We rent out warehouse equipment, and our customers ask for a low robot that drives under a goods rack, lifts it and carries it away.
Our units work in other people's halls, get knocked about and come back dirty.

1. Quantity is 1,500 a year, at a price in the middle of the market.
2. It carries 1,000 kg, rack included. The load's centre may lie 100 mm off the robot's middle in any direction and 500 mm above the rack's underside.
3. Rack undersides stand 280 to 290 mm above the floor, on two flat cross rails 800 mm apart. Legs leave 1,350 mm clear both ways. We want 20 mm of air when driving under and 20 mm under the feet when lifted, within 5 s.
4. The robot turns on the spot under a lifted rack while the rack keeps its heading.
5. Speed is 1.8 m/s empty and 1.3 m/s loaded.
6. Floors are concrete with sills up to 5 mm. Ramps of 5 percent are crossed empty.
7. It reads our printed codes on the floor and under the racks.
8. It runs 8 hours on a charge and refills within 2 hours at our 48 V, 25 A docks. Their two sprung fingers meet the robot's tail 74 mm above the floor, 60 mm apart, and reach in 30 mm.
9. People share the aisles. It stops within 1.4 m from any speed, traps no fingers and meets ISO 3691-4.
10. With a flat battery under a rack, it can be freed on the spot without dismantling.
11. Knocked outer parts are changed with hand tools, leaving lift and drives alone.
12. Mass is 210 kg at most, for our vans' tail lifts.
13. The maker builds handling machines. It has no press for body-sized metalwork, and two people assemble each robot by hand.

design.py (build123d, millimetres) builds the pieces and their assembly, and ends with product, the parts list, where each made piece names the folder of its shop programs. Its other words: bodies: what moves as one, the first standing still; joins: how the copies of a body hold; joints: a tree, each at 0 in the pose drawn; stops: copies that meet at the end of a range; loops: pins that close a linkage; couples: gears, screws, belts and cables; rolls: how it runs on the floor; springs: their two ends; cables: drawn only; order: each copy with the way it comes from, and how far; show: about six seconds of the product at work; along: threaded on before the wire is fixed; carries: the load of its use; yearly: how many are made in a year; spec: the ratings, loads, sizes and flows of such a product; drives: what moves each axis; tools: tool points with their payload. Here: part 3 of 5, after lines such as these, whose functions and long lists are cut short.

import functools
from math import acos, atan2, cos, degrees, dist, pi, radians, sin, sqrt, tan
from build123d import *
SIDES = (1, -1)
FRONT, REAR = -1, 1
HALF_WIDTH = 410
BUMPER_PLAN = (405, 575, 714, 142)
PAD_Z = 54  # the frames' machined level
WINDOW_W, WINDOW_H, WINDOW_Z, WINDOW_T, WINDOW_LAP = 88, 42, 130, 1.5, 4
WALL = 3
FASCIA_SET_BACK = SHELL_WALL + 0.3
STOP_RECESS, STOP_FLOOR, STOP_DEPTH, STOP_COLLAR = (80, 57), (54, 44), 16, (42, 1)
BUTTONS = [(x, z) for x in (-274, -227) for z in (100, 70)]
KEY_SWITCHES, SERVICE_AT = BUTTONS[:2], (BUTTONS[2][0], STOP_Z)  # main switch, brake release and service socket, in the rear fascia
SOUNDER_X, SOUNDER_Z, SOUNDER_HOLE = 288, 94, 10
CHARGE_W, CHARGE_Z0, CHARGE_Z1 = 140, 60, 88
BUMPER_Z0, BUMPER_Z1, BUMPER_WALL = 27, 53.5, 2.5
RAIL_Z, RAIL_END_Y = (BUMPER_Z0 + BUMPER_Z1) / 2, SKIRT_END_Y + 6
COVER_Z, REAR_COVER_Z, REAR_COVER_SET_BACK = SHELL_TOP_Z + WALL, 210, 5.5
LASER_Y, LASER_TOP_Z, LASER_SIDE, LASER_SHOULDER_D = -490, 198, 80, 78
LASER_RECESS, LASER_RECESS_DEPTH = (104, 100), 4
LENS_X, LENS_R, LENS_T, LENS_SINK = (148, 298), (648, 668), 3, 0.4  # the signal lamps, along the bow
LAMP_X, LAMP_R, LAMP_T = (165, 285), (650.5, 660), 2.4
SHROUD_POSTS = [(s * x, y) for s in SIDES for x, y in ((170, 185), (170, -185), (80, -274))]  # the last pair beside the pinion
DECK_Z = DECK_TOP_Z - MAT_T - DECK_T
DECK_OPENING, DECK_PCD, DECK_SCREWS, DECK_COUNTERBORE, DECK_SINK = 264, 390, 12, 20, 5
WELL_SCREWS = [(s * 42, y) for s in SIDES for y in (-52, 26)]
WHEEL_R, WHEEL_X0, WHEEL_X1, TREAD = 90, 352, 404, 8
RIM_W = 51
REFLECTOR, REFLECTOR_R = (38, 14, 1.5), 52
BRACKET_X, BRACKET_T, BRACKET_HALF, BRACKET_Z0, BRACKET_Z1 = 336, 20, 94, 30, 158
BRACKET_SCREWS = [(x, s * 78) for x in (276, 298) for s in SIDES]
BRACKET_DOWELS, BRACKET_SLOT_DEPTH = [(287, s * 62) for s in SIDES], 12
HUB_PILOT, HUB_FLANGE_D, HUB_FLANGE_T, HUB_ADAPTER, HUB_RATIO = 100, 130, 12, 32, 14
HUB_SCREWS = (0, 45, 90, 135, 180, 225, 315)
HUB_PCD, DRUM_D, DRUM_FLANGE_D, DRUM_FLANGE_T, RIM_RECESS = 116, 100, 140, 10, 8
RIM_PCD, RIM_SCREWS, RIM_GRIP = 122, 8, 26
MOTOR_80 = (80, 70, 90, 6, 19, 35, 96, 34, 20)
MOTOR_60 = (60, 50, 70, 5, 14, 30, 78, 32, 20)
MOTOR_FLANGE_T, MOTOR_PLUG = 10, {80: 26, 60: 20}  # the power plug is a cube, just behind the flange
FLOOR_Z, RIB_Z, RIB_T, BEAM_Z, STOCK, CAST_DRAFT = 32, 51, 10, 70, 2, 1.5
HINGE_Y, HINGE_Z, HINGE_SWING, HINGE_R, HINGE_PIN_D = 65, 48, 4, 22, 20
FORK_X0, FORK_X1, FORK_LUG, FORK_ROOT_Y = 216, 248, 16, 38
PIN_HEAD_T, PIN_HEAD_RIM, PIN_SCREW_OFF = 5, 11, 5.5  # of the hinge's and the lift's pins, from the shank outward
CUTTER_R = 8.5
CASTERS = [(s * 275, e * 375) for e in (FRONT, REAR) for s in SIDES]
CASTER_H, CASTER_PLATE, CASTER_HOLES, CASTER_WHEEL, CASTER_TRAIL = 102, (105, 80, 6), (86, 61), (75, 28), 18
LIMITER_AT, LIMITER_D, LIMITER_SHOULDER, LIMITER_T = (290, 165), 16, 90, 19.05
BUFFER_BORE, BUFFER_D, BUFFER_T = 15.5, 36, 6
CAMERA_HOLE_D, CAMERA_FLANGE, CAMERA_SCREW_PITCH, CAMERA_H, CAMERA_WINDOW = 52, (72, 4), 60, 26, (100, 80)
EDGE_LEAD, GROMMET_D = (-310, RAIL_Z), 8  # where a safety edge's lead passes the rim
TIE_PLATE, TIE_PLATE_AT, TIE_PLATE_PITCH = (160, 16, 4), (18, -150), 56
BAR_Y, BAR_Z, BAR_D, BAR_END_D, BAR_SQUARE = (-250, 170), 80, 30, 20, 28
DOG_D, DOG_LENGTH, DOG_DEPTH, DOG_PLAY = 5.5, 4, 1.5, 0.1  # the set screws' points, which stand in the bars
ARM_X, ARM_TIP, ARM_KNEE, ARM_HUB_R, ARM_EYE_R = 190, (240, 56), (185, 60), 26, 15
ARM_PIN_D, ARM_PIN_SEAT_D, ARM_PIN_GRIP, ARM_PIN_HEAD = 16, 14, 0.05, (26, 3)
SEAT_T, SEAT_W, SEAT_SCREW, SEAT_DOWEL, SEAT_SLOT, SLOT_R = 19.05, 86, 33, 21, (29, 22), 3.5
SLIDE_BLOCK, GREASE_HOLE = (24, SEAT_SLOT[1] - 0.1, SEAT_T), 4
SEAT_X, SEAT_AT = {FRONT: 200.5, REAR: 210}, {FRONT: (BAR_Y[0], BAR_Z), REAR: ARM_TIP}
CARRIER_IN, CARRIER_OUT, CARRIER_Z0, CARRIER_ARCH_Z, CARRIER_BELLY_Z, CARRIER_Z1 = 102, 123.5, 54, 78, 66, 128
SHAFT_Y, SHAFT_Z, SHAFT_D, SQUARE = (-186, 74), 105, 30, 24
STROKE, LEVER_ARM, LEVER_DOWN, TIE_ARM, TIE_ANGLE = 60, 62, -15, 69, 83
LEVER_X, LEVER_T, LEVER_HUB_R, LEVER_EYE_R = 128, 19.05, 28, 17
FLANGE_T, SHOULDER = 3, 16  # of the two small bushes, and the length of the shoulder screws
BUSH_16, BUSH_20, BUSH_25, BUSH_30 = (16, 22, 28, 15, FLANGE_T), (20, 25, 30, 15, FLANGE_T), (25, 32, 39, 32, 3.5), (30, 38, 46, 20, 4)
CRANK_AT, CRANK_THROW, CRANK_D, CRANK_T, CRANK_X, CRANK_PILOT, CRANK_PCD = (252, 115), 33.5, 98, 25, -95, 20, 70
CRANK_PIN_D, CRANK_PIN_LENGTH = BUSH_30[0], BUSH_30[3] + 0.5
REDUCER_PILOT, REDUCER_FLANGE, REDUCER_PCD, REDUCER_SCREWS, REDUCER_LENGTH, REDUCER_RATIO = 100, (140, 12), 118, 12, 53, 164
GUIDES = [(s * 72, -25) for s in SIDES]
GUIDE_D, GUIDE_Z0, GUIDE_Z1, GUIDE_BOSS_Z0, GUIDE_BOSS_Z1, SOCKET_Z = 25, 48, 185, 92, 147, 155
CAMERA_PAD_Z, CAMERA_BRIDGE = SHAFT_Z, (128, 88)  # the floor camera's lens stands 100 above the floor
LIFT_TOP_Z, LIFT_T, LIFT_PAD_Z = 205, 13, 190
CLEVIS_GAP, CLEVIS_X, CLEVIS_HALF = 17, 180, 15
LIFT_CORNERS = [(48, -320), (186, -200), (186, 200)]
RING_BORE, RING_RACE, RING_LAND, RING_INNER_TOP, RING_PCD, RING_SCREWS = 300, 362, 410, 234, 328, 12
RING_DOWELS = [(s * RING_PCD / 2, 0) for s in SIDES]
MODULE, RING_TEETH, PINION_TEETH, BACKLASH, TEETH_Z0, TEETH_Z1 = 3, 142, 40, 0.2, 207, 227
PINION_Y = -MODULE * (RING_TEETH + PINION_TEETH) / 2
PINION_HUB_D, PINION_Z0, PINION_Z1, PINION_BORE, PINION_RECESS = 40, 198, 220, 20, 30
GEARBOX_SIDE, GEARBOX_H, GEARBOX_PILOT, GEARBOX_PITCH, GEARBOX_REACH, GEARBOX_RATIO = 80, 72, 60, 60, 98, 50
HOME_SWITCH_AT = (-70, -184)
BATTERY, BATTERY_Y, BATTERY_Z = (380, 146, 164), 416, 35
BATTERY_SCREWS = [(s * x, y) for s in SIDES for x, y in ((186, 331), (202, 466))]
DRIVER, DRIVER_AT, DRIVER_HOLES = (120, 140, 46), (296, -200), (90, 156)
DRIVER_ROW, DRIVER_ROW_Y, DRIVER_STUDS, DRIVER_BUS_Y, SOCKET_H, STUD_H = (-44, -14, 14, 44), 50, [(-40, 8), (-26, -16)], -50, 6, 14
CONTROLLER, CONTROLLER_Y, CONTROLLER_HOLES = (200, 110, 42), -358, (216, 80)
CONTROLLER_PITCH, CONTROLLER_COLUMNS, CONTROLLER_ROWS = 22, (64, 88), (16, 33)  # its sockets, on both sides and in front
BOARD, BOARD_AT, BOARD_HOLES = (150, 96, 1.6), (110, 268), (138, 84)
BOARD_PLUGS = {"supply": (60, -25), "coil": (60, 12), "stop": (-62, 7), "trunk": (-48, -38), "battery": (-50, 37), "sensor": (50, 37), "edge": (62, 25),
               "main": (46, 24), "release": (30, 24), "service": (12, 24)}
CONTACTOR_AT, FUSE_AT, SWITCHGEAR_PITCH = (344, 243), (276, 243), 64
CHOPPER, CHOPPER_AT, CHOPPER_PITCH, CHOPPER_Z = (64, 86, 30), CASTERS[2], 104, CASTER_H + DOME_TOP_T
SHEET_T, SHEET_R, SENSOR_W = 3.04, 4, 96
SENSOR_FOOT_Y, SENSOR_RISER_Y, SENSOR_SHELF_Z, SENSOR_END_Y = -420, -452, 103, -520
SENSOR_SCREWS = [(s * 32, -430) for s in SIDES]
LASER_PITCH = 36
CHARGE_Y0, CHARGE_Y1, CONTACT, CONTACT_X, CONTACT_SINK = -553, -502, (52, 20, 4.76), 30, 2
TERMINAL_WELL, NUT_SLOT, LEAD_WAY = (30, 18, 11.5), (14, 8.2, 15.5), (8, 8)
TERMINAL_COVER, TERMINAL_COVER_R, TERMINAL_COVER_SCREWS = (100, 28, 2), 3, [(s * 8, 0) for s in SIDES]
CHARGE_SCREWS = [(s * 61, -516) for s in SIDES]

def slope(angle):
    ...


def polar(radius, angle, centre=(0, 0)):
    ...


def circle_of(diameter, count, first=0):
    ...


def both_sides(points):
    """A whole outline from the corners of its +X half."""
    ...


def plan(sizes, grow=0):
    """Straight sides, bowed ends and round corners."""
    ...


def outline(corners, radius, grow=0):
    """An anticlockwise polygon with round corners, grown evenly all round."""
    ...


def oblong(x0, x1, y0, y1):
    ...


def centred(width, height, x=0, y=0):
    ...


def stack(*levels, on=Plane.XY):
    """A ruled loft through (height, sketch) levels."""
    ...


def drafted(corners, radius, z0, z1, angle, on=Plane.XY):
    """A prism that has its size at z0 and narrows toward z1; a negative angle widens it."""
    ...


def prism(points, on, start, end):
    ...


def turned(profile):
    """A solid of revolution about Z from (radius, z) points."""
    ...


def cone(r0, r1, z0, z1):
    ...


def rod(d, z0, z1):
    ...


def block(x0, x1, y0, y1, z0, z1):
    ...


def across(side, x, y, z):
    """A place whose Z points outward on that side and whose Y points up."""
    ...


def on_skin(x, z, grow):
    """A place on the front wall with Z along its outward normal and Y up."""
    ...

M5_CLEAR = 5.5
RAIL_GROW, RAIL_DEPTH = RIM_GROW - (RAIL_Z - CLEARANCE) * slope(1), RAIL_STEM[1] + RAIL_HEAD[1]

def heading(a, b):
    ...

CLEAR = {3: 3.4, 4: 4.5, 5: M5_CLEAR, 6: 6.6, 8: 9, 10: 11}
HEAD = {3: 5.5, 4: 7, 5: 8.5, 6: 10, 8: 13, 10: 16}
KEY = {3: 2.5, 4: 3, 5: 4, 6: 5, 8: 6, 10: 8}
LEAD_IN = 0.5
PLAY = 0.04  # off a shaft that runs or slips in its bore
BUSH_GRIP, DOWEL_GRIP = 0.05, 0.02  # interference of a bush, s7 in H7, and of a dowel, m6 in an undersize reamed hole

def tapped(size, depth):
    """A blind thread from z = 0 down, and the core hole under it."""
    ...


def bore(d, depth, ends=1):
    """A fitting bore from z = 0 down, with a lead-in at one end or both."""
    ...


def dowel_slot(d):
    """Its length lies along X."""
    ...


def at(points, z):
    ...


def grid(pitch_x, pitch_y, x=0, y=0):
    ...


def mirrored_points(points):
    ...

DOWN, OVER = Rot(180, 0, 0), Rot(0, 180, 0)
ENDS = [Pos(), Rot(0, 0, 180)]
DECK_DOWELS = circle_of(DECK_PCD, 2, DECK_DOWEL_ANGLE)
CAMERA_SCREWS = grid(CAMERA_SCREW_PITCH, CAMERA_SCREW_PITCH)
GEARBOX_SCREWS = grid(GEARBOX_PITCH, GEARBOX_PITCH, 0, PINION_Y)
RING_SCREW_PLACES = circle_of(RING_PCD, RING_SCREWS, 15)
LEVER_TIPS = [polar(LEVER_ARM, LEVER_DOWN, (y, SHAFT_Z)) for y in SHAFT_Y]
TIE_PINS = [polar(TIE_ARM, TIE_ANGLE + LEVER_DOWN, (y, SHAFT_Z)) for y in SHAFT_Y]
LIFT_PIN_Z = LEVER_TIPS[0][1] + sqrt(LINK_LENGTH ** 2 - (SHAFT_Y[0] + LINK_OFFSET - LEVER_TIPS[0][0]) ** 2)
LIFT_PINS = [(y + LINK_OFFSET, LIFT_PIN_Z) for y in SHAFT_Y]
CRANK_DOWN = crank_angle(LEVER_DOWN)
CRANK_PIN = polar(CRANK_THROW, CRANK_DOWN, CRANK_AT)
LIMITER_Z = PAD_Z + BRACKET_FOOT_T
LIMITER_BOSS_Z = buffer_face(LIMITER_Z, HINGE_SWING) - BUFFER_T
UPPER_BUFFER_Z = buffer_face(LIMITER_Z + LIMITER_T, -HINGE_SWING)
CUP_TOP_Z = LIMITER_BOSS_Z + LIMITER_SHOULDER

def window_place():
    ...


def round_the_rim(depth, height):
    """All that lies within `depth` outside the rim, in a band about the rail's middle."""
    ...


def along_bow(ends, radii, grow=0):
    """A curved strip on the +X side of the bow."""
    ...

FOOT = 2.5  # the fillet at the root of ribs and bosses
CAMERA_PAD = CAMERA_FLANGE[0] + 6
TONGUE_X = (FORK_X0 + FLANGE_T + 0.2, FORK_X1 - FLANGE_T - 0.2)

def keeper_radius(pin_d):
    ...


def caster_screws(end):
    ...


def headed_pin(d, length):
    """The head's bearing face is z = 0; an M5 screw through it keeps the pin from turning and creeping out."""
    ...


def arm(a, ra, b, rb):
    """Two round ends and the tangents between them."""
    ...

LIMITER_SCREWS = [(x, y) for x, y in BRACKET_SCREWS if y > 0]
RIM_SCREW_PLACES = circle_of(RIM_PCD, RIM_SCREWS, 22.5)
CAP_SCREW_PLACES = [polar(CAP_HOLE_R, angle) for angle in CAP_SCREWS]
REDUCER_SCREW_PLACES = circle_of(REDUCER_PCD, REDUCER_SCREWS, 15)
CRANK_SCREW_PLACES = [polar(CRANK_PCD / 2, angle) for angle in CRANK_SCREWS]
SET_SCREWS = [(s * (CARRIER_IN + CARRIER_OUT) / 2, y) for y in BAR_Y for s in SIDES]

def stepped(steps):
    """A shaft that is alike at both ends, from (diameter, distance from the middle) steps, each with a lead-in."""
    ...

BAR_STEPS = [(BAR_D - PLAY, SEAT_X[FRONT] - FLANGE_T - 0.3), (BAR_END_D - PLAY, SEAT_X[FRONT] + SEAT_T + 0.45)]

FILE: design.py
@functools.cache
def make_slide_block():
    """The arm's pin rocks in its bore while it slides in the hardened seat, both at 10 MPa with the load centred. The cross hole is packed with grease for both."""
    length, height, thick = SLIDE_BLOCK
    with BuildPart() as slider:
        with BuildSketch():
            RectangleRounded(length, height, SLOT_R)
        extrude(amount=thick)
        with Locations((0, 0, thick)):
            add(bore(ARM_PIN_D, thick, 2), mode=Mode.SUBTRACT)
        with Locations((0, 0, thick / 2)):
            Cylinder(GREASE_HOLE / 2, height + 2, rotation=(90, 0, 0), mode=Mode.SUBTRACT)
    return slider.part


@functools.cache
def make_guide_post():
    half = (GUIDE_Z1 - GUIDE_Z0) / 2
    with BuildPart() as post:
        add(stepped([(GUIDE_D - PLAY, half)]))
        with Locations((0, 0, half)):
            add(tapped(10, 19), mode=Mode.SUBTRACT)
    return post.part


# ---------------------------------------------------------------- lift frame and deck rotation

LIFT_UNDER_Z = LIFT_TOP_Z - LIFT_T
LIFT_LUGS = [(s, y) for y, _ in LIFT_PINS for s in SIDES]
CLEVIS_Z, LIFT_PIN_D, LIFT_PIN_LENGTH = round(LIFT_PIN_Z) - 17, BUSH_16[0], CLEVIS_X - LEVER_X
LIFT_OPENINGS = [both_sides([(134, 50), (104, 106), (50, 138)]), both_sides([(58, -132), (122, -74)])]
LIFT_AS_CAST = 180  # the middle of the top, which isn't machined
GATE_SPOT = oblong(LIFT_CORNERS[-1][0] - 0.7, LIFT_CORNERS[-1][0] + 22, -34, 34)  # where the gate is dressed off
LIFT_PADS = [centred(GEARBOX_SIDE + 4, GEARBOX_SIDE + 4, 0, PINION_Y), centred(CAMERA_PAD, CAMERA_PAD)]

@functools.cache
def lift_frame_casting():
    top = LIFT_TOP_Z + STOCK
    with BuildPart() as lugs:
        for y, _ in LIFT_PINS:
            with BuildSketch(Plane.YZ.offset(LEVER_X - 3)):
                Polygon(*[(y + dy, level) for dy, level in both_sides([(CLEVIS_HALF - 0.7, CLEVIS_Z), (CLEVIS_HALF + 0.7, LIFT_UNDER_Z + 1)])], align=None)
                fillet(vertices().group_by(Axis.Y)[0], CLEVIS_HALF - 3)
            extrude(amount=CLEVIS_X - LEVER_X + 10)
        outer, low = CLEVIS_X + STOCK, CLEVIS_Z - 1
        add(prism([(LEVER_X, low), (outer - 0.4, low), (outer + 0.6, LIFT_UNDER_Z + 1), (LEVER_X - 1, LIFT_UNDER_Z + 1)], Plane.XZ, -300, 300), mode=Mode.INTERSECT)
        mirror(about=Plane.YZ)
    with BuildPart() as frame:
        for face, beyond in ((LIFT_UNDER_Z, -1), (top, 1)):
            add(drafted(both_sides(LIFT_CORNERS), 14, LIFT_TOP_Z, face, 2))
            for corners in LIFT_OPENINGS:
                add(drafted(corners, 12, LIFT_TOP_Z, face + beyond, -2), mode=Mode.SUBTRACT)
        add(lugs.part)
        for corners in LIFT_PADS:
            add(drafted(corners, 6, LIFT_UNDER_Z + 1, LIFT_PAD_Z - STOCK, 3))
        with Locations(*GUIDES):
            add(turned([(0, SOCKET_Z - STOCK), (20, SOCKET_Z - STOCK), (21, LIFT_UNDER_Z - FOOT), (22 + FOOT, LIFT_UNDER_Z + 1), (0, LIFT_UNDER_Z + 1)]))
        add(cone(CAMERA_HOLE_D / 2 + 0.6, CAMERA_HOLE_D / 2, LIFT_PAD_Z - STOCK - 1, top + 1), mode=Mode.SUBTRACT)
        add(drafted(centred(LIFT_AS_CAST, LIFT_AS_CAST), 6, LIFT_TOP_Z, top + 1, -10), mode=Mode.SUBTRACT)
    return frame.part


def lift_frame_slot():
    return dowel_slot(8).moved(Pos(*RING_DOWELS[1], LIFT_UNDER_Z))


@functools.cache
def make_lift_frame():
    thick = LIFT_TOP_Z - LIFT_PAD_Z
    with BuildPart() as frame:
        add(lift_frame_casting())
        add(block(-250, 250, -400, 400, LIFT_TOP_Z, 250), mode=Mode.SUBTRACT)
        extrude(outline(GATE_SPOT, CUTTER_R), amount=250, dir=(0, 0, 1), mode=Mode.SUBTRACT)
        for corners in LIFT_PADS:
            add(stack((LIFT_PAD_Z - STOCK - 1, outline(corners, 6, 0.5)), (LIFT_PAD_Z, outline(corners, 6, 0.5))), mode=Mode.SUBTRACT)
        for s, y in LIFT_LUGS:
            # each link stands in a clevis, on a pin in double shear
            for x0, x1 in ((LEVER_X + LEVER_T, LEVER_X + LEVER_T + CLEVIS_GAP), (CLEVIS_X, CLEVIS_X + 10)):
                add(block(s * x0, s * x1, y - 25, y + 25, 140, LIFT_UNDER_Z - 0.5), mode=Mode.SUBTRACT)
            with Locations(across(s, CLEVIS_X, y, LIFT_PIN_Z)):
                add(bore(LIFT_PIN_D, LIFT_PIN_LENGTH + 2), mode=Mode.SUBTRACT)
                with Locations((0, keeper_radius(LIFT_PIN_D))):
                    add(tapped(5, 10), mode=Mode.SUBTRACT)
        with Locations(*[Pos(x, y, SOCKET_Z) * DOWN for x, y in GUIDES]):
            add(rod(44, 0, STOCK + 1), mode=Mode.SUBTRACT)
            add(bore(GUIDE_D, GUIDE_Z1 - SOCKET_Z), mode=Mode.SUBTRACT)
        with Locations(*at(GUIDES, LIFT_TOP_Z)):
            CounterBoreHole(CLEAR[10] / 2, 9, 11)
        with Locations(Pos(0, PINION_Y, LIFT_PAD_Z) * DOWN):
            add(bore(GEARBOX_PILOT, thick + 1), mode=Mode.SUBTRACT)
        with Locations(*at(GEARBOX_SCREWS, LIFT_TOP_Z)):
            CounterBoreHole(CLEAR[6] / 2, 5.5, 7)
        for places, d in (([*RING_SCREW_PLACES, HOME_SWITCH_AT], 8), (RING_DOWELS[:1], 8), ([*SHROUD_POSTS, *WELL_SCREWS], 5), (CAMERA_SCREWS, 4)):
            with Locations(*places):
                add(rod(d, LIFT_PAD_Z - 1, LIFT_TOP_Z + 1), mode=Mode.SUBTRACT)
        extrude(lift_frame_slot(), amount=LIFT_T, mode=Mode.SUBTRACT)
    return frame.part


@functools.cache
def make_lift_pin():
    return headed_pin(LIFT_PIN_D, LIFT_PIN_LENGTH)


def gear_outline(teeth, first):
    """Involute teeth at 20 degrees, each thinned by half the backlash; the first tooth points along `first`."""
    pitch = MODULE * teeth / 2
    base, root, tip = pitch * cos(radians(20)), pitch - 1.25 * MODULE, pitch + MODULE

    def half_tooth(r):
        angle = acos(min(base / r, 1))
        return degrees((pi * MODULE - BACKLASH) / 4 / pitch + slope(20) - radians(20) - tan(angle) + angle)
    with BuildSketch() as sketch:
        with BuildLine():
            for k in range(teeth):
                middle = first + 360 * k / teeth
                up, down = ([polar(r, middle + s * half_tooth(r)) for r in (root, pitch, tip)] for s in (-1, 1))
                ThreePointArc(*up)
                Line(up[2], down[2])
                ThreePointArc(*reversed(down))
                Line(down[0], polar(root, middle + 360 / teeth - half_tooth(root)))
        make_face()
    return sketch.sketch


def keyway(shaft_d, z0, z1, grow=0):
    """A parallel key to DIN 6885 on the +X side, or its way in the hub."""
    width, depth = (5, 2.3) if shaft_d < 17 else (6, 2.8)
    return block(0, shaft_d / 2 + depth - 0.3 * (grow == 0), -width / 2 - grow, width / 2 + grow, z0, z1)


@functools.cache
def make_pinion():
    """z = 0 is the end of the hub."""
    low, high, seat_z, hub, hole = TEETH_Z0 - PINION_Z0, TEETH_Z1 - PINION_Z0, PINION_Z1 - PINION_Z0, PINION_HUB_D / 2, PINION_BORE / 2
    with BuildPart() as pinion:
        with BuildSketch(Plane.XY.offset(low)):
            add(gear_outline(PINION_TEETH, 0))
        extrude(amount=high - low)
        add(turned([(0, 0), (hub - LEAD_IN, 0), (hub, LEAD_IN), (hub, low), (0, low)]))
        add(turned([(0, 0), (hole + LEAD_IN, 0), (hole, LEAD_IN), (hole, seat_z), (PINION_RECESS / 2, seat_z), (PINION_RECESS / 2, high), (0, high)]), mode=Mode.SUBTRACT)
        add(keyway(PINION_BORE, 0, seat_z, 0.01), mode=Mode.SUBTRACT)
    return pinion.part


# ---------------------------------------------------------------- brackets and boards of the electrics

LASER_SCREWS = grid(LASER_PITCH, LASER_PITCH, 0, LASER_Y)


@functools.cache
def make_sensor_bracket():
    t, r = SHEET_T, SHEET_R
    with BuildPart() as bracket:
        with BuildSketch(Plane.YZ):
            Polygon((SENSOR_FOOT_Y, PAD_Z), (SENSOR_FOOT_Y, PAD_Z + t), (SENSOR_RISER_Y, PAD_Z + t), (SENSOR_RISER_Y, SENSOR_SHELF_Z), (SENSOR_END_Y, SENSOR_SHELF_Z),
                    (SENSOR_END_Y, SENSOR_SHELF_Z - t), (SENSOR_RISER_Y - t, SENSOR_SHELF_Z - t), (SENSOR_RISER_Y - t, PAD_Z), align=None)
            inner = [(SENSOR_RISER_Y, PAD_Z + t), (SENSOR_RISER_Y - t, SENSOR_SHELF_Z - t)]
            outer = [(SENSOR_RISER_Y - t, PAD_Z), (SENSOR_RISER_Y, SENSOR_SHELF_Z)]
            for corners, radius in ((inner, r), (outer, r + t)):
                fillet([vertices().sort_by_distance(corner)[0] for corner in corners], radius)
        extrude(amount=SENSOR_W / 2, both=True)
        with Locations(*at(SENSOR_SCREWS, PAD_Z)):
            Cylinder(M5_CLEAR / 2, 10, mode=Mode.SUBTRACT)
        with Locations(*at(LASER_SCREWS, SENSOR_SHELF_Z)):
            Cylinder(CLEAR[4] / 2, 10, mode=Mode.SUBTRACT)
    return bracket.part


CHARGE_H, CHARGE_DEPTH = CHARGE_Z1 - CHARGE_Z0, CHARGE_Y1 - CHARGE_Y0
CONTACT_PLACES = [(s * CONTACT_X, 0) for s in SIDES]
NUT_SEAT = NUT_SLOT[2] - CHARGE_DEPTH


@functools.cache
def make_charging_block():
    """Z points out through the fascia; z = 0 is the face that carries the contacts. Each screw ends inside a well of its own."""
    with BuildPart() as insulator:
        with BuildSketch():
            RectangleRounded(CHARGE_W, CHARGE_H, 3)
        extrude(amount=-CHARGE_DEPTH)
        with BuildSketch():
            with Locations(*CONTACT_PLACES):
                RectangleRounded(CONTACT[0] + 0.4, CONTACT[1] + 0.4, 4)
        extrude(amount=-CONTACT_SINK, mode=Mode.SUBTRACT)
        for width, height, depth in (TERMINAL_WELL, NUT_SLOT):
            with BuildSketch(Plane.XY.offset(-CHARGE_DEPTH)):
                with Locations(*CONTACT_PLACES):
                    RectangleRounded(width, height, SLOT_R)
            extrude(amount=depth, mode=Mode.SUBTRACT)
        for s in SIDES:
            add(block(s * CONTACT_X, s * CHARGE_W, -LEAD_WAY[0] / 2, LEAD_WAY[0] / 2, -CHARGE_DEPTH, LEAD_WAY[1] - CHARGE_DEPTH), mode=Mode.SUBTRACT)
        with Locations(*CONTACT_PLACES):
            Hole(M5_CLEAR / 2)
        with Locations(*[Pos(x, y, -CHARGE_DEPTH) * DOWN for x, y in TERMINAL_COVER_SCREWS]):
            add(tapped(4, 10), mode=Mode.SUBTRACT)
        with Locations(*[(x, 0, CHARGE_Y0 - y) for x, y in CHARGE_SCREWS]):
            Cylinder(M5_CLEAR / 2, 2 * CHARGE_H, rotation=(90, 0, 0), mode=Mode.SUBTRACT)
    return insulator.part


@functools.cache
def make_terminal_cover():
    """It shuts both wells, 11 from the battery's case."""
    with BuildPart() as cover:
        with BuildSketch():
            RectangleRounded(*TERMINAL_COVER[:2], TERMINAL_COVER_R)
            with Locations(*TERMINAL_COVER_SCREWS):
                Circle(CLEAR[4] / 2, mode=Mode.SUBTRACT)
        extrude(amount=TERMINAL_COVER[2])
    return cover.part


@functools.cache
def make_charging_contact():
    with BuildPart() as contact:
        with BuildSketch():
            RectangleRounded(*CONTACT[:2], 4)
        extrude(amount=CONTACT[2])
        with Locations((0, 0, CONTACT[2])):
            CounterSinkHole(M5_CLEAR / 2, 5.6, counter_sink_angle=90)
    return contact.part


@functools.cache
def make_power_board():
    with BuildPart() as board:
        with BuildSketch():
            Rectangle(*BOARD[:2])
            with GridLocations(*BOARD_HOLES, 2, 2):
                Circle(1.6, mode=Mode.SUBTRACT)
            # pegs of the trunk's socket, Molex Micro-Fit 3.0
            with Locations(*[(BOARD_PLUGS["trunk"][0] + s * 9.85, BOARD_PLUGS["trunk"][1] - 5.8) for s in SIDES]):
                Circle(1.5, mode=Mode.SUBTRACT)
        extrude(amount=BOARD[2])
    return board.part


# ---------------------------------------------------------------- bought parts
# Screws, bushes, motor flanges and castors have catalogue sizes. Gearboxes, ring and electrics are envelopes of their class, without inner gears, balls and seals

def hexagon(flats, z0, z1):
    return prism(circle_of(flats / cos(radians(30)), 6), Plane.XY, z0, z1)


def shank(d, length):
    tip = min(0.6, 0.12 * d)
    return [(0, -length), (d / 2 - tip, -length), (d / 2, tip - length)]


def socketed(profile, key, top, depth):
    with BuildPart() as screw:
        add(turned(profile))
        add(hexagon(key, top - depth, top + 1), mode=Mode.SUBTRACT)
    return screw.part


@functools.cache
def make_cap_screw(d, length):
    r = HEAD[d] / 2
    return socketed([*shank(d, length), (d / 2, 0), (r, 0), (r, 0.9 * d), (r - 0.1 * d, d), (0, d)], KEY[d], d, 0.55 * d)


@functools.cache
def make_button_screw(d, length):
    r, key = {3: (2.85, 2), 4: (3.8, 2.5), 5: (4.75, 3), 8: (7, 5), 10: (8.75, 6)}[d]
    high = 0.55 * d
    return socketed([*shank(d, length), (d / 2, 0), (r, 0), (r, 0.15 * high), (0.9 * r, 0.4 * high), (0.6 * key + 0.1, high), (0, high)], key, high, 0.6 * high)


@functools.cache
def make_countersunk_screw(d, length):
    return socketed([*shank(d, length), (d / 2, -0.62 * d), (1.12 * d, 0), (0, 0)], 0.6 * d, 0, 0.4 * d)


@functools.cache
def make_set_screw(d, length):
    """ISO 4028, with a dog point."""
    r, point = DOG_D / 2, DOG_LENGTH - length
    return socketed([(0, -length), (r, -length), (r, point), (d / 2, point + d / 2 - r), (d / 2, 0), (0, 0)], d / 2, 0, 0.6 * d)


SHOULDER_SCREW = {16: (12, 18, 24, 11, 8)}  # ISO 7379: thread, its length, head, its height, key


@functools.cache
def make_shoulder_screw(d, length):
    """The shoulder bears on z = 0."""
    size, thread, head, high, key = SHOULDER_SCREW[d]
    r, top = (d - 0.02) / 2, length + high
    return socketed([*shank(size, thread), (size / 2, 0), (r, 0), (r, length), (head / 2, length), (head / 2, top - 1), (head / 2 - 1, top), (0, top)], key, top, 0.6 * high)


@functools.cache
def make_washer(hole, d, thickness):
    return turned(oblong(hole / 2, d / 2, 0, thickness))


@functools.cache
def make_nut(d, flats, height):
    with BuildPart() as nut:
        add(hexagon(flats, 0, height))
        add(rod(d, -1, height + 1), mode=Mode.SUBTRACT)
    return nut.part


@functools.cache
def make_dowel(d, length):
    tip = d / 10
    return turned([(0, 0), (d / 2 - tip, 0), (d / 2, tip), (d / 2, length - tip), (d / 2 - tip, length), (0, length)])


@functools.cache
def make_bush(sizes):
    """The flange stands on z = 0."""
    hole, outside, flange, length, top = sizes[0] / 2 + 0.015, (sizes[1] + BUSH_GRIP) / 2, sizes[2] / 2, *sizes[3:]
    return turned([(hole + 0.4, top), (flange, top), (flange, 0), (outside, 0), (outside, top - length + 0.8), (outside - 0.4, top - length), (hole, top - length), (hole, top - 0.4)])


@functools.cache
def make_buffer():
    return turned(oblong(BUFFER_BORE / 2, BUFFER_D / 2, 0, BUFFER_T))


@functools.cache
def make_grommet():
    """Its flange bears on z = 0."""
    r = GROMMET_D / 2 + 0.04
    return turned([(2.05, -1.5), (5.5, -1.5), (5.5, 0), (r, 0), (r, RIB_T - 1), (r - 0.8, RIB_T), (2.05, RIB_T)])


@functools.cache
def make_tie_plate():
    length, width, thick = TIE_PLATE
    with BuildPart() as plate:
        with BuildSketch():
            RectangleRounded(length, width, 3)
            with GridLocations(TIE_PLATE_PITCH, 1, 2, 1):
                Circle(CLEAR[4] / 2, mode=Mode.SUBTRACT)
            with Locations((0, 1 - width / 2)):
                with GridLocations(12, 1, 13, 1):
                    Rectangle(4, 7, mode=Mode.SUBTRACT)
        extrude(amount=thick)
    return plate.part


@functools.cache
def make_spacer(length):
    """Hexagon spacer with an M5 stud below z = 0 and an M5 thread in its top."""
    with BuildPart() as spacer:
        add(hexagon(8, 0, length))
        add(turned([*shank(5, 10), (2.5, 0), (0, 0)]))
        add(rod(5, length - 12, length + 1), mode=Mode.SUBTRACT)
    return spacer.part


def motor_screws(sizes):
    return circle_of(sizes[2], 4, 45)


def motor_barrel(sizes, z0, z1):
    side, flat = sizes[0] / 2, (sizes[2] / 2 - sizes[3] - 0.5) * sqrt(2)
    return prism(both_sides([(flat - side, -side), (side, side - flat), (side, flat - side), (flat - side, side)]), Plane.XY, z0, z1)


def motor_plug(sizes, x=0, y=0, z=0):
    """A point on the power plug, in half sides from its middle."""
    half = MOTOR_PLUG[sizes[0]] / 2
    return Vector(x * half, sizes[0] / 2 + (1 + y) * half, (z - 1) * half - MOTOR_FLANGE_T - 1)


@functools.cache
def make_servo_stator(sizes):
    """The shaft points along Z from the flange's face at z = 0; the plugs stand on the +Y side."""
    side, pilot, _, screw, shaft, _, length, _, _ = sizes
    with BuildPart() as stator:
        with BuildSketch():
            RectangleRounded(side, side, 5)
            with Locations(*motor_screws(sizes)):
                Circle(CLEAR[screw] / 2, mode=Mode.SUBTRACT)
        extrude(amount=-MOTOR_FLANGE_T)
        add(rod(pilot - PLAY, 0, 3))
        add(motor_barrel(sizes, -length, -MOTOR_FLANGE_T))
        low, high = motor_plug(sizes, -1, -1.1, -1), motor_plug(sizes, 1, 1, 1)
        add(block(low.X, high.X, low.Y, high.Y, low.Z, high.Z))
        add(rod(shaft + 0.06, -length, 4), mode=Mode.SUBTRACT)
        add(rod(0.58 * side + 1, -length + 12, -18), mode=Mode.SUBTRACT)
    return stator.part


@functools.cache
def make_servo_brake(sizes):
    side, _, _, _, shaft, _, stator, length, _ = sizes
    with BuildPart() as brake:
        add(motor_barrel(sizes, -stator - length, -stator))
        add(rod(shaft + 1, -stator - length, -stator), mode=Mode.SUBTRACT)
        add(rod(0.7 * side + 1, -stator - 12.3, -stator - 5.7), mode=Mode.SUBTRACT)
    return brake.part


@functools.cache
def make_servo_encoder(sizes):
    side, start, length = sizes[0], sizes[6] + sizes[7], sizes[8]
    with BuildPart() as encoder:
        add(turned([(0, -start - length), (0.42 * side - 2, -start - length), (0.42 * side, 2 - start - length), (0.42 * side, -start), (0, -start)]))
        add(block(-9, 9, 0.42 * side - 3, side / 2 + 6, -start - length + 2, -start - 2))
        add(rod(0.45 * side + 2, -start - 9, -start), mode=Mode.SUBTRACT)
    return encoder.part


@functools.cache
def make_servo_rotor(sizes):
    """Shaft with its key, magnet core, brake disc and encoder disc."""
    side, _, _, _, shaft, out, stator, brake, _ = sizes
    with BuildPart() as rotor:
        add(turned([*shank(shaft - 0.01, stator + brake + 4), (shaft / 2 - 0.005, out - 1), (shaft / 2 - 1, out), (0, out)]))
        add(keyway(shaft, 8, out - 3))
        add(rod(0.58 * side, -stator + 12.5, -18.5))
        add(rod(0.7 * side, -stator - 12, -stator - 6))
        add(rod(0.45 * side, -stator - brake - 6, -stator - brake - 3))
    return rotor.part


def clamp_size(sizes):
    return sizes[3] - 1


def clamp_place(sizes):
    """Where the screw bears that draws a gearbox's slit collar shut, in the motor's frame."""
    return Pos(-(sizes[4] + clamp_size(sizes)) / 2 - 2.5, 3.5, 10) * Rot(-90, 0, 0)


def motor_seat(sizes, depth):
    """What a gearbox leaves free for its motor, in the motor's frame."""
    with BuildPart() as room:
        add(rod(sizes[1], -1, 4))
        add(rod(2 * sizes[4] + 10, 0, 18))
        add(rod(2 * sizes[4] - 2, 0, depth))
        with Locations(*motor_screws(sizes)):
            add(rod(sizes[3], -1, 14))
        with Locations(clamp_place(sizes)):  # for the key
            add(rod(7, 0, 70))
    return room.part


def input_shaft(sizes, reach):
    """A gearbox's input with its keyed clamping hub, in the motor's frame."""
    shaft, out, screw = sizes[4], sizes[5], clamp_size(sizes)
    with BuildPart() as hub:
        add(rod(2 * shaft + 8, 4.5, 16))
        add(rod(2 * shaft - 2.1, 5, out + 3))
        add(rod(shaft, out, reach))
        add(rod(shaft, 0, out + 0.5), mode=Mode.SUBTRACT)
        add(keyway(shaft, 0, out + 0.5, 0.01), mode=Mode.SUBTRACT)
        add(block(-30, 0, -0.5, 0.5, 0, out), mode=Mode.SUBTRACT)
        with Locations(clamp_place(sizes)):
            add([rod(HEAD[screw] + 0.5, 0, 20), rod(CLEAR[screw], -3.5, 0), rod(screw, -25, 0)], mode=Mode.SUBTRACT)
    return hub.part


HUB_SCREW_PLACES = [polar(HUB_PCD / 2, angle) for angle in HUB_SCREWS]
HUB_NOSE_D, HUB_NOSE = 70, 58  # measured, like all of the hub, from the bracket's outer face
DRUM_SEAT = WHEEL_X0 + RIM_RECESS - BRACKET_X


@functools.cache
def make_hub_spindle():
    with BuildPart() as spindle:
        add(turned([(0, -HUB_ADAPTER), (HUB_PILOT / 2 - 0.02, -HUB_ADAPTER), (HUB_PILOT / 2 - 0.02, 0), (HUB_FLANGE_D / 2, 0), (HUB_FLANGE_D / 2, HUB_FLANGE_T), (HUB_NOSE_D / 2, HUB_FLANGE_T),
                    (HUB_NOSE_D / 2, 40), (HUB_NOSE_D / 2 + 6, 40), (HUB_NOSE_D / 2 + 6, HUB_NOSE), (0, HUB_NOSE)]))
        with Locations((0, 0, -HUB_ADAPTER)):
            add(motor_seat(MOTOR_80, HUB_ADAPTER + HUB_NOSE), mode=Mode.SUBTRACT)
        with Locations(*HUB_SCREW_PLACES):
            add(rod(6, 0, HUB_FLANGE_T), mode=Mode.SUBTRACT)
    return spindle.part


@functools.cache
def make_hub_drum():
    back, r, end, race = DRUM_SEAT - DRUM_FLANGE_T, (DRUM_D - PLAY) / 2, HUB_NOSE + 8, HUB_NOSE_D / 2 + 0.04
    with BuildPart() as drum:
        add(turned([(race, back), (DRUM_FLANGE_D / 2, back), (DRUM_FLANGE_D / 2, DRUM_SEAT), (r, DRUM_SEAT), (r, end - 1), (r - 1, end), (0, end), (0, HUB_NOSE + 0.2),
                    (race + 6, HUB_NOSE + 0.2), (race + 6, 39.9), (race, 39.9)]))
        with Locations(*RIM_SCREW_PLACES):
            add(rod(6, back, DRUM_SEAT), mode=Mode.SUBTRACT)
    return drum.part


@functools.cache
def make_hub_input():
    return input_shaft(MOTOR_80, HUB_ADAPTER + HUB_NOSE - 0.5)


REDUCER_FACE = CRANK_X + CARRIER_OUT  # the output's face, from the flange's
LIFT_MOTOR = Pos(0, 0, -REDUCER_LENGTH) * Rot(0, 0, 90)  # its plugs face forward


@functools.cache
def make_reducer_case():
    flange, thick, pilot = REDUCER_FLANGE[0] / 2, REDUCER_FLANGE[1], (REDUCER_PILOT - PLAY) / 2
    with BuildPart() as case:
        add(turned([(0, -REDUCER_LENGTH), (50, -REDUCER_LENGTH), (50, -35), (53, -35), (53, -thick), (flange, -thick), (flange, 0), (pilot, 0), (pilot, 21), (pilot - 1, 22),
                    (41.04, 22), (41.04, 10.1), (45.1, 10.1), (45.1, -10.1), (0, -10.1)]))
        with Locations(LIFT_MOTOR):
            add(motor_seat(MOTOR_80, REDUCER_LENGTH), mode=Mode.SUBTRACT)
        with Locations(*REDUCER_SCREW_PLACES):
            add(rod(CLEAR[6], -thick, 0), mode=Mode.SUBTRACT)
    return case.part


@functools.cache
def make_reducer_output():
    pilot = (CRANK_PILOT - 0.02) / 2
    with BuildPart() as output:
        add(turned([(0, -10), (45, -10), (45, 10), (41, 10), (41, 22.5), (CRANK_D / 2, 22.5), (CRANK_D / 2, REDUCER_FACE), (pilot, REDUCER_FACE), (pilot, REDUCER_FACE + 5), (pilot - 1, REDUCER_FACE + 6), (0, REDUCER_FACE + 6)]))
        with Locations(*CRANK_SCREW_PLACES):
            add(rod(8, REDUCER_FACE - 17, REDUCER_FACE), mode=Mode.SUBTRACT)
    return output.part


@functools.cache
def make_reducer_input():
    return input_shaft(MOTOR_80, REDUCER_LENGTH - 10.5)


# The turning motor in its gearbox's frame, whose origin is the output's axis on the mounting face
TURN_MOTOR = Location(Plane((0, GEARBOX_REACH, -GEARBOX_H / 2), x_dir=(0, 0, -1), z_dir=(0, -1, 0)))
GEARBOX_SHAFT = (PINION_Z0 - LIFT_PAD_Z, PINION_Z1 - LIFT_PAD_Z - 0.5)


@functools.cache
def make_gearbox_case():
    with BuildPart() as case:
        with BuildSketch():
            RectangleRounded(GEARBOX_SIDE, GEARBOX_SIDE, 5)
            with GridLocations(GEARBOX_PITCH, GEARBOX_PITCH, 2, 2):
                Circle(3, mode=Mode.SUBTRACT)
        extrude(amount=-16)
        with BuildSketch(Plane.XY.offset(-16)):
            RectangleRounded(GEARBOX_SIDE, GEARBOX_SIDE, 5)
        extrude(amount=16 - GEARBOX_H)
        add(rod(GEARBOX_PILOT - PLAY, 0, 5))
        with Locations(TURN_MOTOR):
            add(block(-31, 31, -31, 31, 0, 16))
            add(rod(64, 16, GEARBOX_REACH - GEARBOX_SIDE / 2 + 1))
            add(motor_seat(MOTOR_60, GEARBOX_REACH - 20), mode=Mode.SUBTRACT)
        add(rod(26.06, 8 - GEARBOX_H, 6), mode=Mode.SUBTRACT)
        add(rod(51.4, -42.1, -29.9), mode=Mode.SUBTRACT)
    return case.part


@functools.cache
def make_gearbox_output():
    shoulder, end = GEARBOX_SHAFT
    r = (PINION_BORE - 0.02) / 2
    with BuildPart() as output:
        add(turned([(0, 9 - GEARBOX_H), (13, 9 - GEARBOX_H), (13, -42), (25.5, -42), (25.5, -30), (13, -30), (13, shoulder), (r, shoulder), (r, end - LEAD_IN), (r - LEAD_IN, end), (0, end)]))
        add(keyway(PINION_BORE, shoulder + 1, end - 1))
        add(rod(8, end - 18, end), mode=Mode.SUBTRACT)
    return output.part


@functools.cache
def make_gearbox_input():
    return input_shaft(MOTOR_60, GEARBOX_REACH - 26)


RING_GRIP, RING_GAP = 18, 3


@functools.cache
def make_inner_ring():
    """z = 0 is the face that stands on the lift frame."""
    race, high, hole = RING_RACE / 2 - 0.05, RING_INNER_TOP - LIFT_TOP_Z, RING_BORE / 2
    with BuildPart() as ring:
        add(turned([(hole, 0), (race, 0), (race, 12.95), (race - 5.05, 18), (race, 23.05), (race, high), (hole, high)]))
        with Locations(*at(RING_SCREW_PLACES, high)):
            CounterBoreHole(CLEAR[8] / 2, 7, high - RING_GRIP)
        with Locations(*RING_DOWELS):
            add(rod(8 - DOWEL_GRIP, -1, 10), mode=Mode.SUBTRACT)
    return ring.part


@functools.cache
def make_outer_ring():
    race, high, land = RING_RACE / 2, DECK_Z - LIFT_TOP_Z, RING_LAND / 2
    with BuildPart() as ring:
        with BuildSketch(Plane.XY.offset(TEETH_Z0 - LIFT_TOP_Z + 1)):
            add(gear_outline(RING_TEETH, 180 / RING_TEETH - 90))
            Circle(land - 1, mode=Mode.SUBTRACT)
        extrude(amount=TEETH_Z1 - TEETH_Z0 - 2)
        add(turned([(race, RING_GAP), (land, RING_GAP), (land, high), (race, high), (race, 23), (race - 5, 18), (race, 13)]))
        for places, d, depth in ((circle_of(DECK_PCD, DECK_SCREWS), 10, 21), (DECK_DOWELS, 8 - DOWEL_GRIP, 10)):
            with Locations(*places):
                add(rod(d, high - depth, high), mode=Mode.SUBTRACT)
        with Locations(HOME_SWITCH_AT):  # the mark that the home switch reads
            add(rod(10, 0, RING_GAP + 2), mode=Mode.SUBTRACT)
    return ring.part


@functools.cache
def make_caster_plate():
    """z = 0 is the floor."""
    width, depth, thick = CASTER_PLATE
    with BuildPart() as plate:
        with BuildSketch(Plane.XY.offset(CASTER_H)):
            RectangleRounded(width, depth, 10)
            with GridLocations(*CASTER_HOLES, 2, 2):
                Circle(CLEAR[8] / 2, mode=Mode.SUBTRACT)
        extrude(amount=-thick)
        add(turned([(0, 81), (22, 81), (22, 85), (15, 85), (15, 93), (40, 93), (40, CASTER_H - thick), (0, CASTER_H - thick)]))
    return plate.part


@functools.cache
def make_caster_fork():
    axle_z = CASTER_WHEEL[0] / 2
    with BuildPart() as fork:
        add(turned([(0, 77.5), (42, 77.5), (42, 92.9), (15.04, 92.9), (15.04, 85.1), (22.5, 85.1), (22.5, 80.5), (0, 80.5)]))
        add(prism([(-30, 78), (CASTER_TRAIL - 16, axle_z - 16), (CASTER_TRAIL + 16, axle_z - 16), (38, 78)], Plane.YZ, -5, 5))
        with Locations(across(1, 0, CASTER_TRAIL, axle_z)):
            add(rod(15.06, -6, 6), mode=Mode.SUBTRACT)
    return fork.part


@functools.cache
def make_caster_wheels():
    """Twin wheels on their axle, along Z."""
    r, width = CASTER_WHEEL[0] / 2, CASTER_WHEEL[1]
    half = [(7.5, 5.2), (r - 2, 5.2), (r, 7.2), (r, 3.2 + width), (r - 2, 5.2 + width), (r - 9, 5.2 + width), (r - 10, 3.2 + width), (11, 3.2 + width), (11, 6 + width), (0, 6 + width)]
    return turned([*[(x, -z) for x, z in reversed(half)], *half])


def cased(size, holes, hole_d, sockets, centre=(0, 0)):
    """A box on a base plate with four holes, or two where their x pitch is 0; sockets are (x0, x1, y0, y1, z0, z1)."""
    width, depth, height = size
    with BuildPart() as unit:
        with BuildSketch():
            RectangleRounded(max(width, holes[0] + 16), max(depth, holes[1] + 16), 4)
            with Locations(*set(grid(*holes))):
                Circle(hole_d / 2, mode=Mode.SUBTRACT)
        extrude(amount=3)
        with BuildSketch(Plane.XY.offset(3)):
            RectangleRounded(width, depth, 3)
        extrude(amount=height - 3)
        for socket in sockets:
            add(block(*socket))
    return unit.part


@functools.cache
def make_servo_driver():
    height = DRIVER[2]
    plugs = [(x - half, x + half, DRIVER_ROW_Y - 9, DRIVER_ROW_Y + 9) for x, half in zip(DRIVER_ROW, (7, 12, 12, 7))]
    plugs.append((-11, 11, DRIVER_BUS_Y - 7, DRIVER_BUS_Y + 7))
    fins = [(x - 1, x + 1, -34, 32) for x in range(-12, 13, 8)] + [(s * x - 1, s * x + 1, -62, -30) for s in SIDES for x in range(22, 55, 8)]
    studs = [(s * x - 6, s * x + 6, y - 6, y + 6, height - 1, height + STUD_H) for s in SIDES for x, y in DRIVER_STUDS]
    return cased(DRIVER, DRIVER_HOLES, M5_CLEAR, [*[(*box, height - 1, height + SOCKET_H) for box in (*plugs, *fins)], *studs])


@functools.cache
def make_controller():
    width, depth, height = CONTROLLER
    plugs = [(s * x - 8, s * x + 8, -depth / 2 - SOCKET_H, 1 - depth / 2) for s in SIDES for x in CONTROLLER_COLUMNS]
    plugs += [(s * (width / 2 - 1), s * (width / 2 + SOCKET_H), k * CONTROLLER_PITCH - 8, k * CONTROLLER_PITCH + 8) for s in SIDES for k in (-1, 0, 1)]
    fins = [(x - 1, x + 1, 8 - depth / 2, depth / 2 - 8, height - 1, height + 4) for x in range(-90, 91, 12)]
    return cased(CONTROLLER, CONTROLLER_HOLES, M5_CLEAR, [*[(*box, z - 7, z + 7) for box in plugs for z in CONTROLLER_ROWS], *fins])


@functools.cache
def make_brake_chopper():
    _, depth, height = CHOPPER
    studs = [(s * 20 - 5, s * 20 + 5, -depth / 2 - SOCKET_H, 1 - depth / 2, 14, 24) for s in SIDES]
    fins = [(x - 1, x + 1, 4 - depth / 2, depth / 2 - 4, height - 1, height + 5) for x in range(-28, 29, 8)]
    return cased(CHOPPER, (0, CHOPPER_PITCH), M5_CLEAR, [*studs, *fins])


@functools.cache
def make_contactor():
    studs = [(x - 5, x + 5, -5, 5, 55, 70) for x in (-12, 12)]
    return cased((44, 50, 56), (0, SWITCHGEAR_PITCH), M5_CLEAR, [*studs, (-26, -21, -7, 7, 14, 24)])


@functools.cache
def make_fuse_block():
    studs = [(x - 5, x + 5, y - 5, y + 5, 29, 44) for x in (-10, 10) for y in (-16, 16)]
    return cased((40, 50, 30), (0, SWITCHGEAR_PITCH), M5_CLEAR, [*studs, (6, 14, -12, 12, 29, 36), (-14, -6, -9, 9, 29, 36)])


@functools.cache
def make_battery():
    width, depth, height = BATTERY
    front = BATTERY_Y - depth / 2
    with BuildPart() as battery:
        with BuildSketch(Plane.XY.offset(BATTERY_Z)):
            with Locations((0, BATTERY_Y)):
                RectangleRounded(width, depth, 15)
        extrude(amount=height)
        with BuildSketch(Plane.XY.offset(PAD_Z)):
            for x, y in BATTERY_SCREWS:
                add(arm((x, y), 9, (x * 0.87, y) if y > front else (x * 0.95, y + 22), 14))
            with Locations(*BATTERY_SCREWS):
                Circle(CLEAR[6] / 2, mode=Mode.SUBTRACT)
        extrude(amount=4)
        add(block(100, 140, front - 14, front + 1, 120, 140))  # power plug
        add(block(50, 70, front - 10, front + 1, 122, 138))  # signal plug
        for s in SIDES:  # charging terminals
            add(block(s * 95, s * 115, front + depth - 1, front + depth + 15, 66, 82))
    return battery.part


@functools.cache
def make_camera():
    """The lens looks along -Z from the flange's face at z = 0."""
    side, thick = CAMERA_FLANGE
    with BuildPart() as camera:
        with BuildSketch():
            RectangleRounded(side, side, 5)
            with Locations(*CAMERA_SCREWS):
                Circle(CLEAR[4] / 2, mode=Mode.SUBTRACT)
        extrude(amount=thick)
        with BuildSketch(Plane.XY.offset(thick)):
            RectangleRounded(50, 50, 5)
        extrude(amount=CAMERA_H - thick)
        add(turned([(0, -5), (9, -5), (11, -8), (23, -8), (23, 0), (0, 0)]))
        add(block(24, 44, -10, 10, CAMERA_H - 14, CAMERA_H))
    return camera.part


@functools.cache
def make_laser_scanner():
    """z = 0 is its base. The square body stays under the front cover, and the window round the head looks out above it."""
    shoulder, top = COVER_Z - LASER_RECESS_DEPTH + 1 - SENSOR_SHELF_Z, LASER_TOP_Z - SENSOR_SHELF_Z
    with BuildPart() as laser:
        with BuildSketch():
            RectangleRounded(LASER_SIDE, LASER_SIDE, 6)
        extrude(amount=shoulder - 8)
        r = LASER_SHOULDER_D / 2
        add(turned([(0, shoulder - 8), (r, shoulder - 8), (r, shoulder), (r - 3, top - 4), (r - 7, top), (0, top)]))
        add(block(LASER_SIDE / 2 - 1, LASER_SIDE / 2 + 4, -7, 7, 12, 26))
        with GridLocations(LASER_PITCH, LASER_PITCH, 2, 2):
            add(rod(4, 0, 9), mode=Mode.SUBTRACT)
    return laser.part


@functools.cache
def make_screen():
    """Its touch glass is z = 0, bonded to the back of the nose window."""
    with BuildPart() as screen:
        with BuildSketch():
            RectangleRounded(WINDOW_W - 2 * WINDOW_LAP - 3, WINDOW_H - 2 * WINDOW_LAP - 3, 3)
        extrude(amount=-6)
        with BuildSketch(Plane.XY.offset(-6)):
            RectangleRounded(92, 40, 3)
        extrude(amount=-10)
        add(block(45, 54, -6, 6, -15, -7))
    return screen.part

@functools.cache
def make_rear_sensor():
    """Drawn like the fascia, at the front; it stands on the charging block."""
    y = CHARGE_SCREWS[0][1]
    with BuildPart() as sensor:
        with BuildSketch(Plane.XY.offset(CHARGE_Z1)):
            with Locations((0, y)):
                RectangleRounded(CHARGE_W - 2, 20, 4)
            with Locations(*CHARGE_SCREWS):
                Circle(M5_CLEAR / 2, mode=Mode.SUBTRACT)
        extrude(amount=3)
        add(block(-30, 30, y - 10, y + 6, CHARGE_Z1 + 3, WINDOW_Z))
        add(block(-42, 42, y - 30, y + 6, WINDOW_Z - 18, WINDOW_Z + 18))
        add(block(-50, -41, y - 8, y + 4, WINDOW_Z - 6, WINDOW_Z + 6))
    return sensor.part


STOP_BARREL, BUTTON_BARREL = (22, 34), (19, 24)  # thread and length behind the panel's face


def panel_body(barrel, bezel):
    """A switch's threaded barrel, with its bezel on the panel's face at z = 0."""
    d, length = barrel
    return [(0, -length), (d / 2, -length), (d / 2, 0), (bezel / 2, 0)]


@functools.cache
def make_panel_nut(d):
    with BuildPart() as nut:
        add(hexagon(d + 4, 0, 3))
        add(rod(d, -1, 4), mode=Mode.SUBTRACT)
    return nut.part


@functools.cache
def make_stop_button():
    return turned([*panel_body(STOP_BARREL, 28), (14, 2), (9, 2), (9, 7), (15.5, 8), (15.5, 11), (13, 13.3), (7, 14.6), (0, 15)])


@functools.cache
def make_stop_collar():
    """The button's bezel clamps its floor to the panel."""
    hole = STOP_BARREL[0] / 2 + 0.1
    return turned([(hole, 0), (STOP_COLLAR[0] / 2, 0), (STOP_COLLAR[0] / 2, 6), (STOP_COLLAR[0] / 2 - 1.5, 8), (17, 8), (17, STOP_COLLAR[1]), (hole, STOP_COLLAR[1])])


@functools.cache
def make_key_switch():
    with BuildPart() as switch:
        add(turned([*panel_body(BUTTON_BARREL, 22), (11, 2), (10, 3), (0, 3)]))
        add(block(-1, 1, -4, 4, -6, 4), mode=Mode.SUBTRACT)
    return switch.part


@functools.cache
def make_service_socket():
    """With its cap on."""
    return turned([*panel_body(STOP_BARREL, 28), (14, 3), (12.5, 3), (12.5, 9), (11.5, 10), (0, 10)])


@functools.cache
def make_lamp():
    with BuildPart() as lamp:
        extrude(along_bow(LAMP_X, LAMP_R), amount=LAMP_T, dir=(0, 0, 1))
    return lamp.part


@functools.cache
def make_push_button():
    return turned([*panel_body(BUTTON_BARREL, 22), (11, 0.7), (9.5, 1.8), (8, 1.8), (8, 1), (7.4, 1), (7.4, 1.8), (0, 2)])


@functools.cache
def make_sounder():
    """Its mouth stands in the fascia's hole."""
    r = SOUNDER_HOLE / 2
    return turned([(0, -16), (10, -16), (10, -WALL - 0.08), (r - 0.02, -WALL - 0.08), (r - 0.02, -1), (r - 1, -1), (r - 1, -8), (0, -8)])


@functools.cache
def make_proximity_switch():
    """M8 x 1; the sensing face is z = 0."""
    with BuildPart() as switch:
        add(rod(8, -40, 0))
    return switch.part


@functools.cache
def make_contact_strip():
    with BuildPart() as strip:
        add(stack(*[(z, plan(BUMPER_PLAN, -6.5)) for z in (BUMPER_Z0 + BUMPER_WALL + 0.5, BUMPER_Z1 - BUMPER_WALL - 0.5)]))
        add(block(-450, 450, -600, -RAIL_END_Y, 0, 100), mode=Mode.INTERSECT)
        add(round_the_rim(RAIL_DEPTH, 30), mode=Mode.SUBTRACT)
    return strip.part


# ---------------------------------------------------------------- where the pieces stand

def each_at(bases, places):
    return [base * place for base in bases for place in places]


def from_behind(points, z):
    """Places for screws whose shanks point along +Z."""
    return [Pos(x, y, z) * DOWN for x, y in points]


def aimed(side, x, a, b):
    """A rod's place from pin a toward pin b, both as (y, z)."""
    return across(side, x, *a) * Rot(0, 0, heading(a, b) if side > 0 else 180 - heading(a, b))


def facing_front(y, z):
    return Location(Plane((0, y, z), x_dir=(1, 0, 0), z_dir=(0, -1, 0)))


DRIVE_UNITS = [across(s, BRACKET_X, 0, WHEEL_R) for s in SIDES]
WHEELS = [across(s, WHEEL_X0, 0, WHEEL_R) * Rot(0, 0, 90 - 90 * s) for s in SIDES]
CAPS = each_at(WHEELS, [Pos(0, 0, RIM_W)])
REDUCER = across(1, -CARRIER_OUT, *CRANK_AT)
CRANK = across(1, CRANK_X, *CRANK_AT) * Rot(0, 0, CRANK_DOWN)
GEARBOX = Pos(0, PINION_Y, LIFT_PAD_Z)
PINION_TURN = Rot(0, 0, 90)
MOTORS_80 = [*each_at(DRIVE_UNITS, [Pos(0, 0, -HUB_ADAPTER)]), REDUCER * LIFT_MOTOR]
MOTOR_60_PLACE = GEARBOX * TURN_MOTOR
CAMERAS = [Pos(0, 0, CAMERA_PAD_Z), Pos(0, 0, LIFT_PAD_Z) * OVER]
BUTTON_PLACES = [on_skin(x, z, -FASCIA_SET_BACK) for x, z in BUTTONS]
KEY_SWITCH_PLACES = [ENDS[1] * on_skin(x, z, -FASCIA_SET_BACK) for x, z in KEY_SWITCHES]
SERVICE_SOCKET = ENDS[1] * on_skin(*SERVICE_AT, -FASCIA_SET_BACK)
SOUNDER = on_skin(SOUNDER_X, SOUNDER_Z, -FASCIA_SET_BACK)
CHARGER = ENDS[1] * facing_front(CHARGE_Y0, (CHARGE_Z0 + CHARGE_Z1) / 2)
CHARGER_BACK = CHARGER * Pos(0, 0, -CHARGE_DEPTH) * DOWN
SCREEN = window_place()
LEVER_OUT, ROD_SET_OFF = LEVER_X + LEVER_T, FLANGE_T + 0.5
LINKS = [aimed(s, LEVER_OUT + ROD_SET_OFF, tip, pin) for tip, pin in zip(LEVER_TIPS, LIFT_PINS) for s in SIDES]
TIE_RODS = [aimed(-s, ROD_SET_OFF - LEVER_X, *TIE_PINS) for s in SIDES]
CON_ROD_SIDE = CRANK_X + CRANK_T + BUSH_30[4] + 0.25
CON_ROD_PLACE = aimed(1, CON_ROD_SIDE, CRANK_PIN, TIE_PINS[1])
CRANK_PIN_END = CRANK * Pos(CRANK_THROW, 0, CRANK_T + CRANK_PIN_LENGTH)
HINGE_PINS = [across(s, FORK_X0 - FORK_LUG, HINGE_Y, HINGE_Z) for s in SIDES]
LIMITERS = mirrored_points([LIMITER_AT])
SEATS = {end: [across(s, SEAT_X[end], *place) for s in SIDES] for end, place in SEAT_AT.items()}
LIFT_PIN_PLACES = [across(s, CLEVIS_X, y, LIFT_PIN_Z) * OVER for s, y in LIFT_LUGS]
BAR_ENDS = [across(s, x, y, BAR_Z) for x, y in zip((BAR_STEPS[-1][1], ARM_X + LEVER_T), BAR_Y) for s in SIDES]
LENS_Z = COVER_Z - LENS_SINK
LEVERS = [[across(1, x, y, SHAFT_Z) * Rot(0, 0, LEVER_DOWN) for x in (LEVER_X, -LEVER_OUT)] for y in SHAFT_Y]
SHAFT_ENDS = [across(s, LEVER_OUT, y, SHAFT_Z) for y in SHAFT_Y for s in SIDES]
CROSS_BAR_ENDS = [across(s, LEVER_OUT, *TIE_PINS[1]) for s in SIDES]
WASHER_8, WASHER_10 = (8.4, 24, 2), (10.5, 30, 2.5)  # ISO 7093
CRANK_WASHER = (11, 34, 3)  # ISO 7094
TAB_Z, BASE_Z = PAD_Z + WALL, PAD_Z + 3
SWITCH_GAP = 1

PLACES = {
    "Hinge bush": [place for s in SIDES for place in (across(s, TONGUE_X[1], HINGE_Y, HINGE_Z), across(s, TONGUE_X[0], HINGE_Y, HINGE_Z) * DOWN)],
    "Hinge pin": HINGE_PINS,
    "Keeper screw": [*each_at(HINGE_PINS, from_behind([(0, keeper_radius(HINGE_PIN_D))], -PIN_HEAD_T)), *each_at(LIFT_PIN_PLACES, from_behind([(0, keeper_radius(LIFT_PIN_D))], -PIN_HEAD_T))],
    "Caster plate": at(CASTERS, 0),
    "Caster fork": at(CASTERS, 0),
    "Caster wheels": [across(1, x, y + CASTER_TRAIL, CASTER_WHEEL[0] / 2) for x, y in CASTERS],
    "Caster screw": from_behind([*caster_screws(FRONT), *caster_screws(REAR)], CASTER_H - CASTER_PLATE[2]),
    "Drive bracket": DRIVE_UNITS,
    "Bracket dowel": at(mirrored_points(BRACKET_DOWELS), PAD_Z - 10),
    "Bracket screw": at(mirrored_points([place for place in BRACKET_SCREWS if place not in LIMITER_SCREWS]), LIMITER_Z),
    "Limiter plate": [Pos(*LIMITERS[0], LIMITER_Z), Pos(*LIMITERS[1], LIMITER_Z + LIMITER_T) * OVER],
    "Limiter screw": at(mirrored_points(LIMITER_SCREWS), LIMITER_Z + LIMITER_T),
    "Limiter spring": at(LIMITERS, LIMITER_Z + LIMITER_T),
    "Spring cup": from_behind(LIMITERS, CUP_TOP_Z),
    "Buffer": [*at(LIMITERS, LIMITER_BOSS_Z), *at(LIMITERS, UPPER_BUFFER_Z)],
    "Limiter post": at(LIMITERS, LIMITER_BOSS_Z),
    "Hub spindle": DRIVE_UNITS,
    "Hub drum": DRIVE_UNITS,
    "Hub input": MOTORS_80[:2],
    "Hub clamp screw": each_at(MOTORS_80[:2], [clamp_place(MOTOR_80)]),
    "Hub screw": each_at(DRIVE_UNITS, from_behind(HUB_SCREW_PLACES, -BRACKET_T)),
    "Servo stator": MOTORS_80,
    "Servo brake": MOTORS_80,
    "Servo encoder": MOTORS_80,
    "Servo rotor": MOTORS_80,
    "Servo screw": each_at(MOTORS_80, from_behind(motor_screws(MOTOR_80), -MOTOR_FLANGE_T)),
    "Wheel rim": WHEELS,
    "Tyre": WHEELS,
    "Rim screw": each_at(WHEELS, at(RIM_SCREW_PLACES, RIM_RECESS + RIM_GRIP)),
    "Wheel cap": CAPS,
    "Cap screw": each_at(CAPS, at(CAP_SCREW_PLACES, 2)),
    "Reflector": each_at(CAPS, [Pos(REFLECTOR_R, 0, HALF_WIDTH - WHEEL_X0 - RIM_W - REFLECTOR[2])]),
    "Set screw": [Pos(x, y, BAR_Z + (size - PLAY) / 2 - DOG_DEPTH + 30) for (x, y), size in zip(SET_SCREWS, (BAR_D, BAR_D, BAR_SQUARE, BAR_SQUARE))],
    "Pivot seat": SEATS[FRONT],
    "Seat bush": each_at(SEATS[FRONT], [DOWN]),
    "Trailing arm": [across(1, x, BAR_Y[1], BAR_Z) for x in (ARM_X, -ARM_X - LEVER_T)],
    "Arm pin": [across(s, ARM_X + LEVER_T, *ARM_TIP) for s in SIDES],
    "Sliding seat": SEATS[REAR],
    "Slide block": SEATS[REAR],
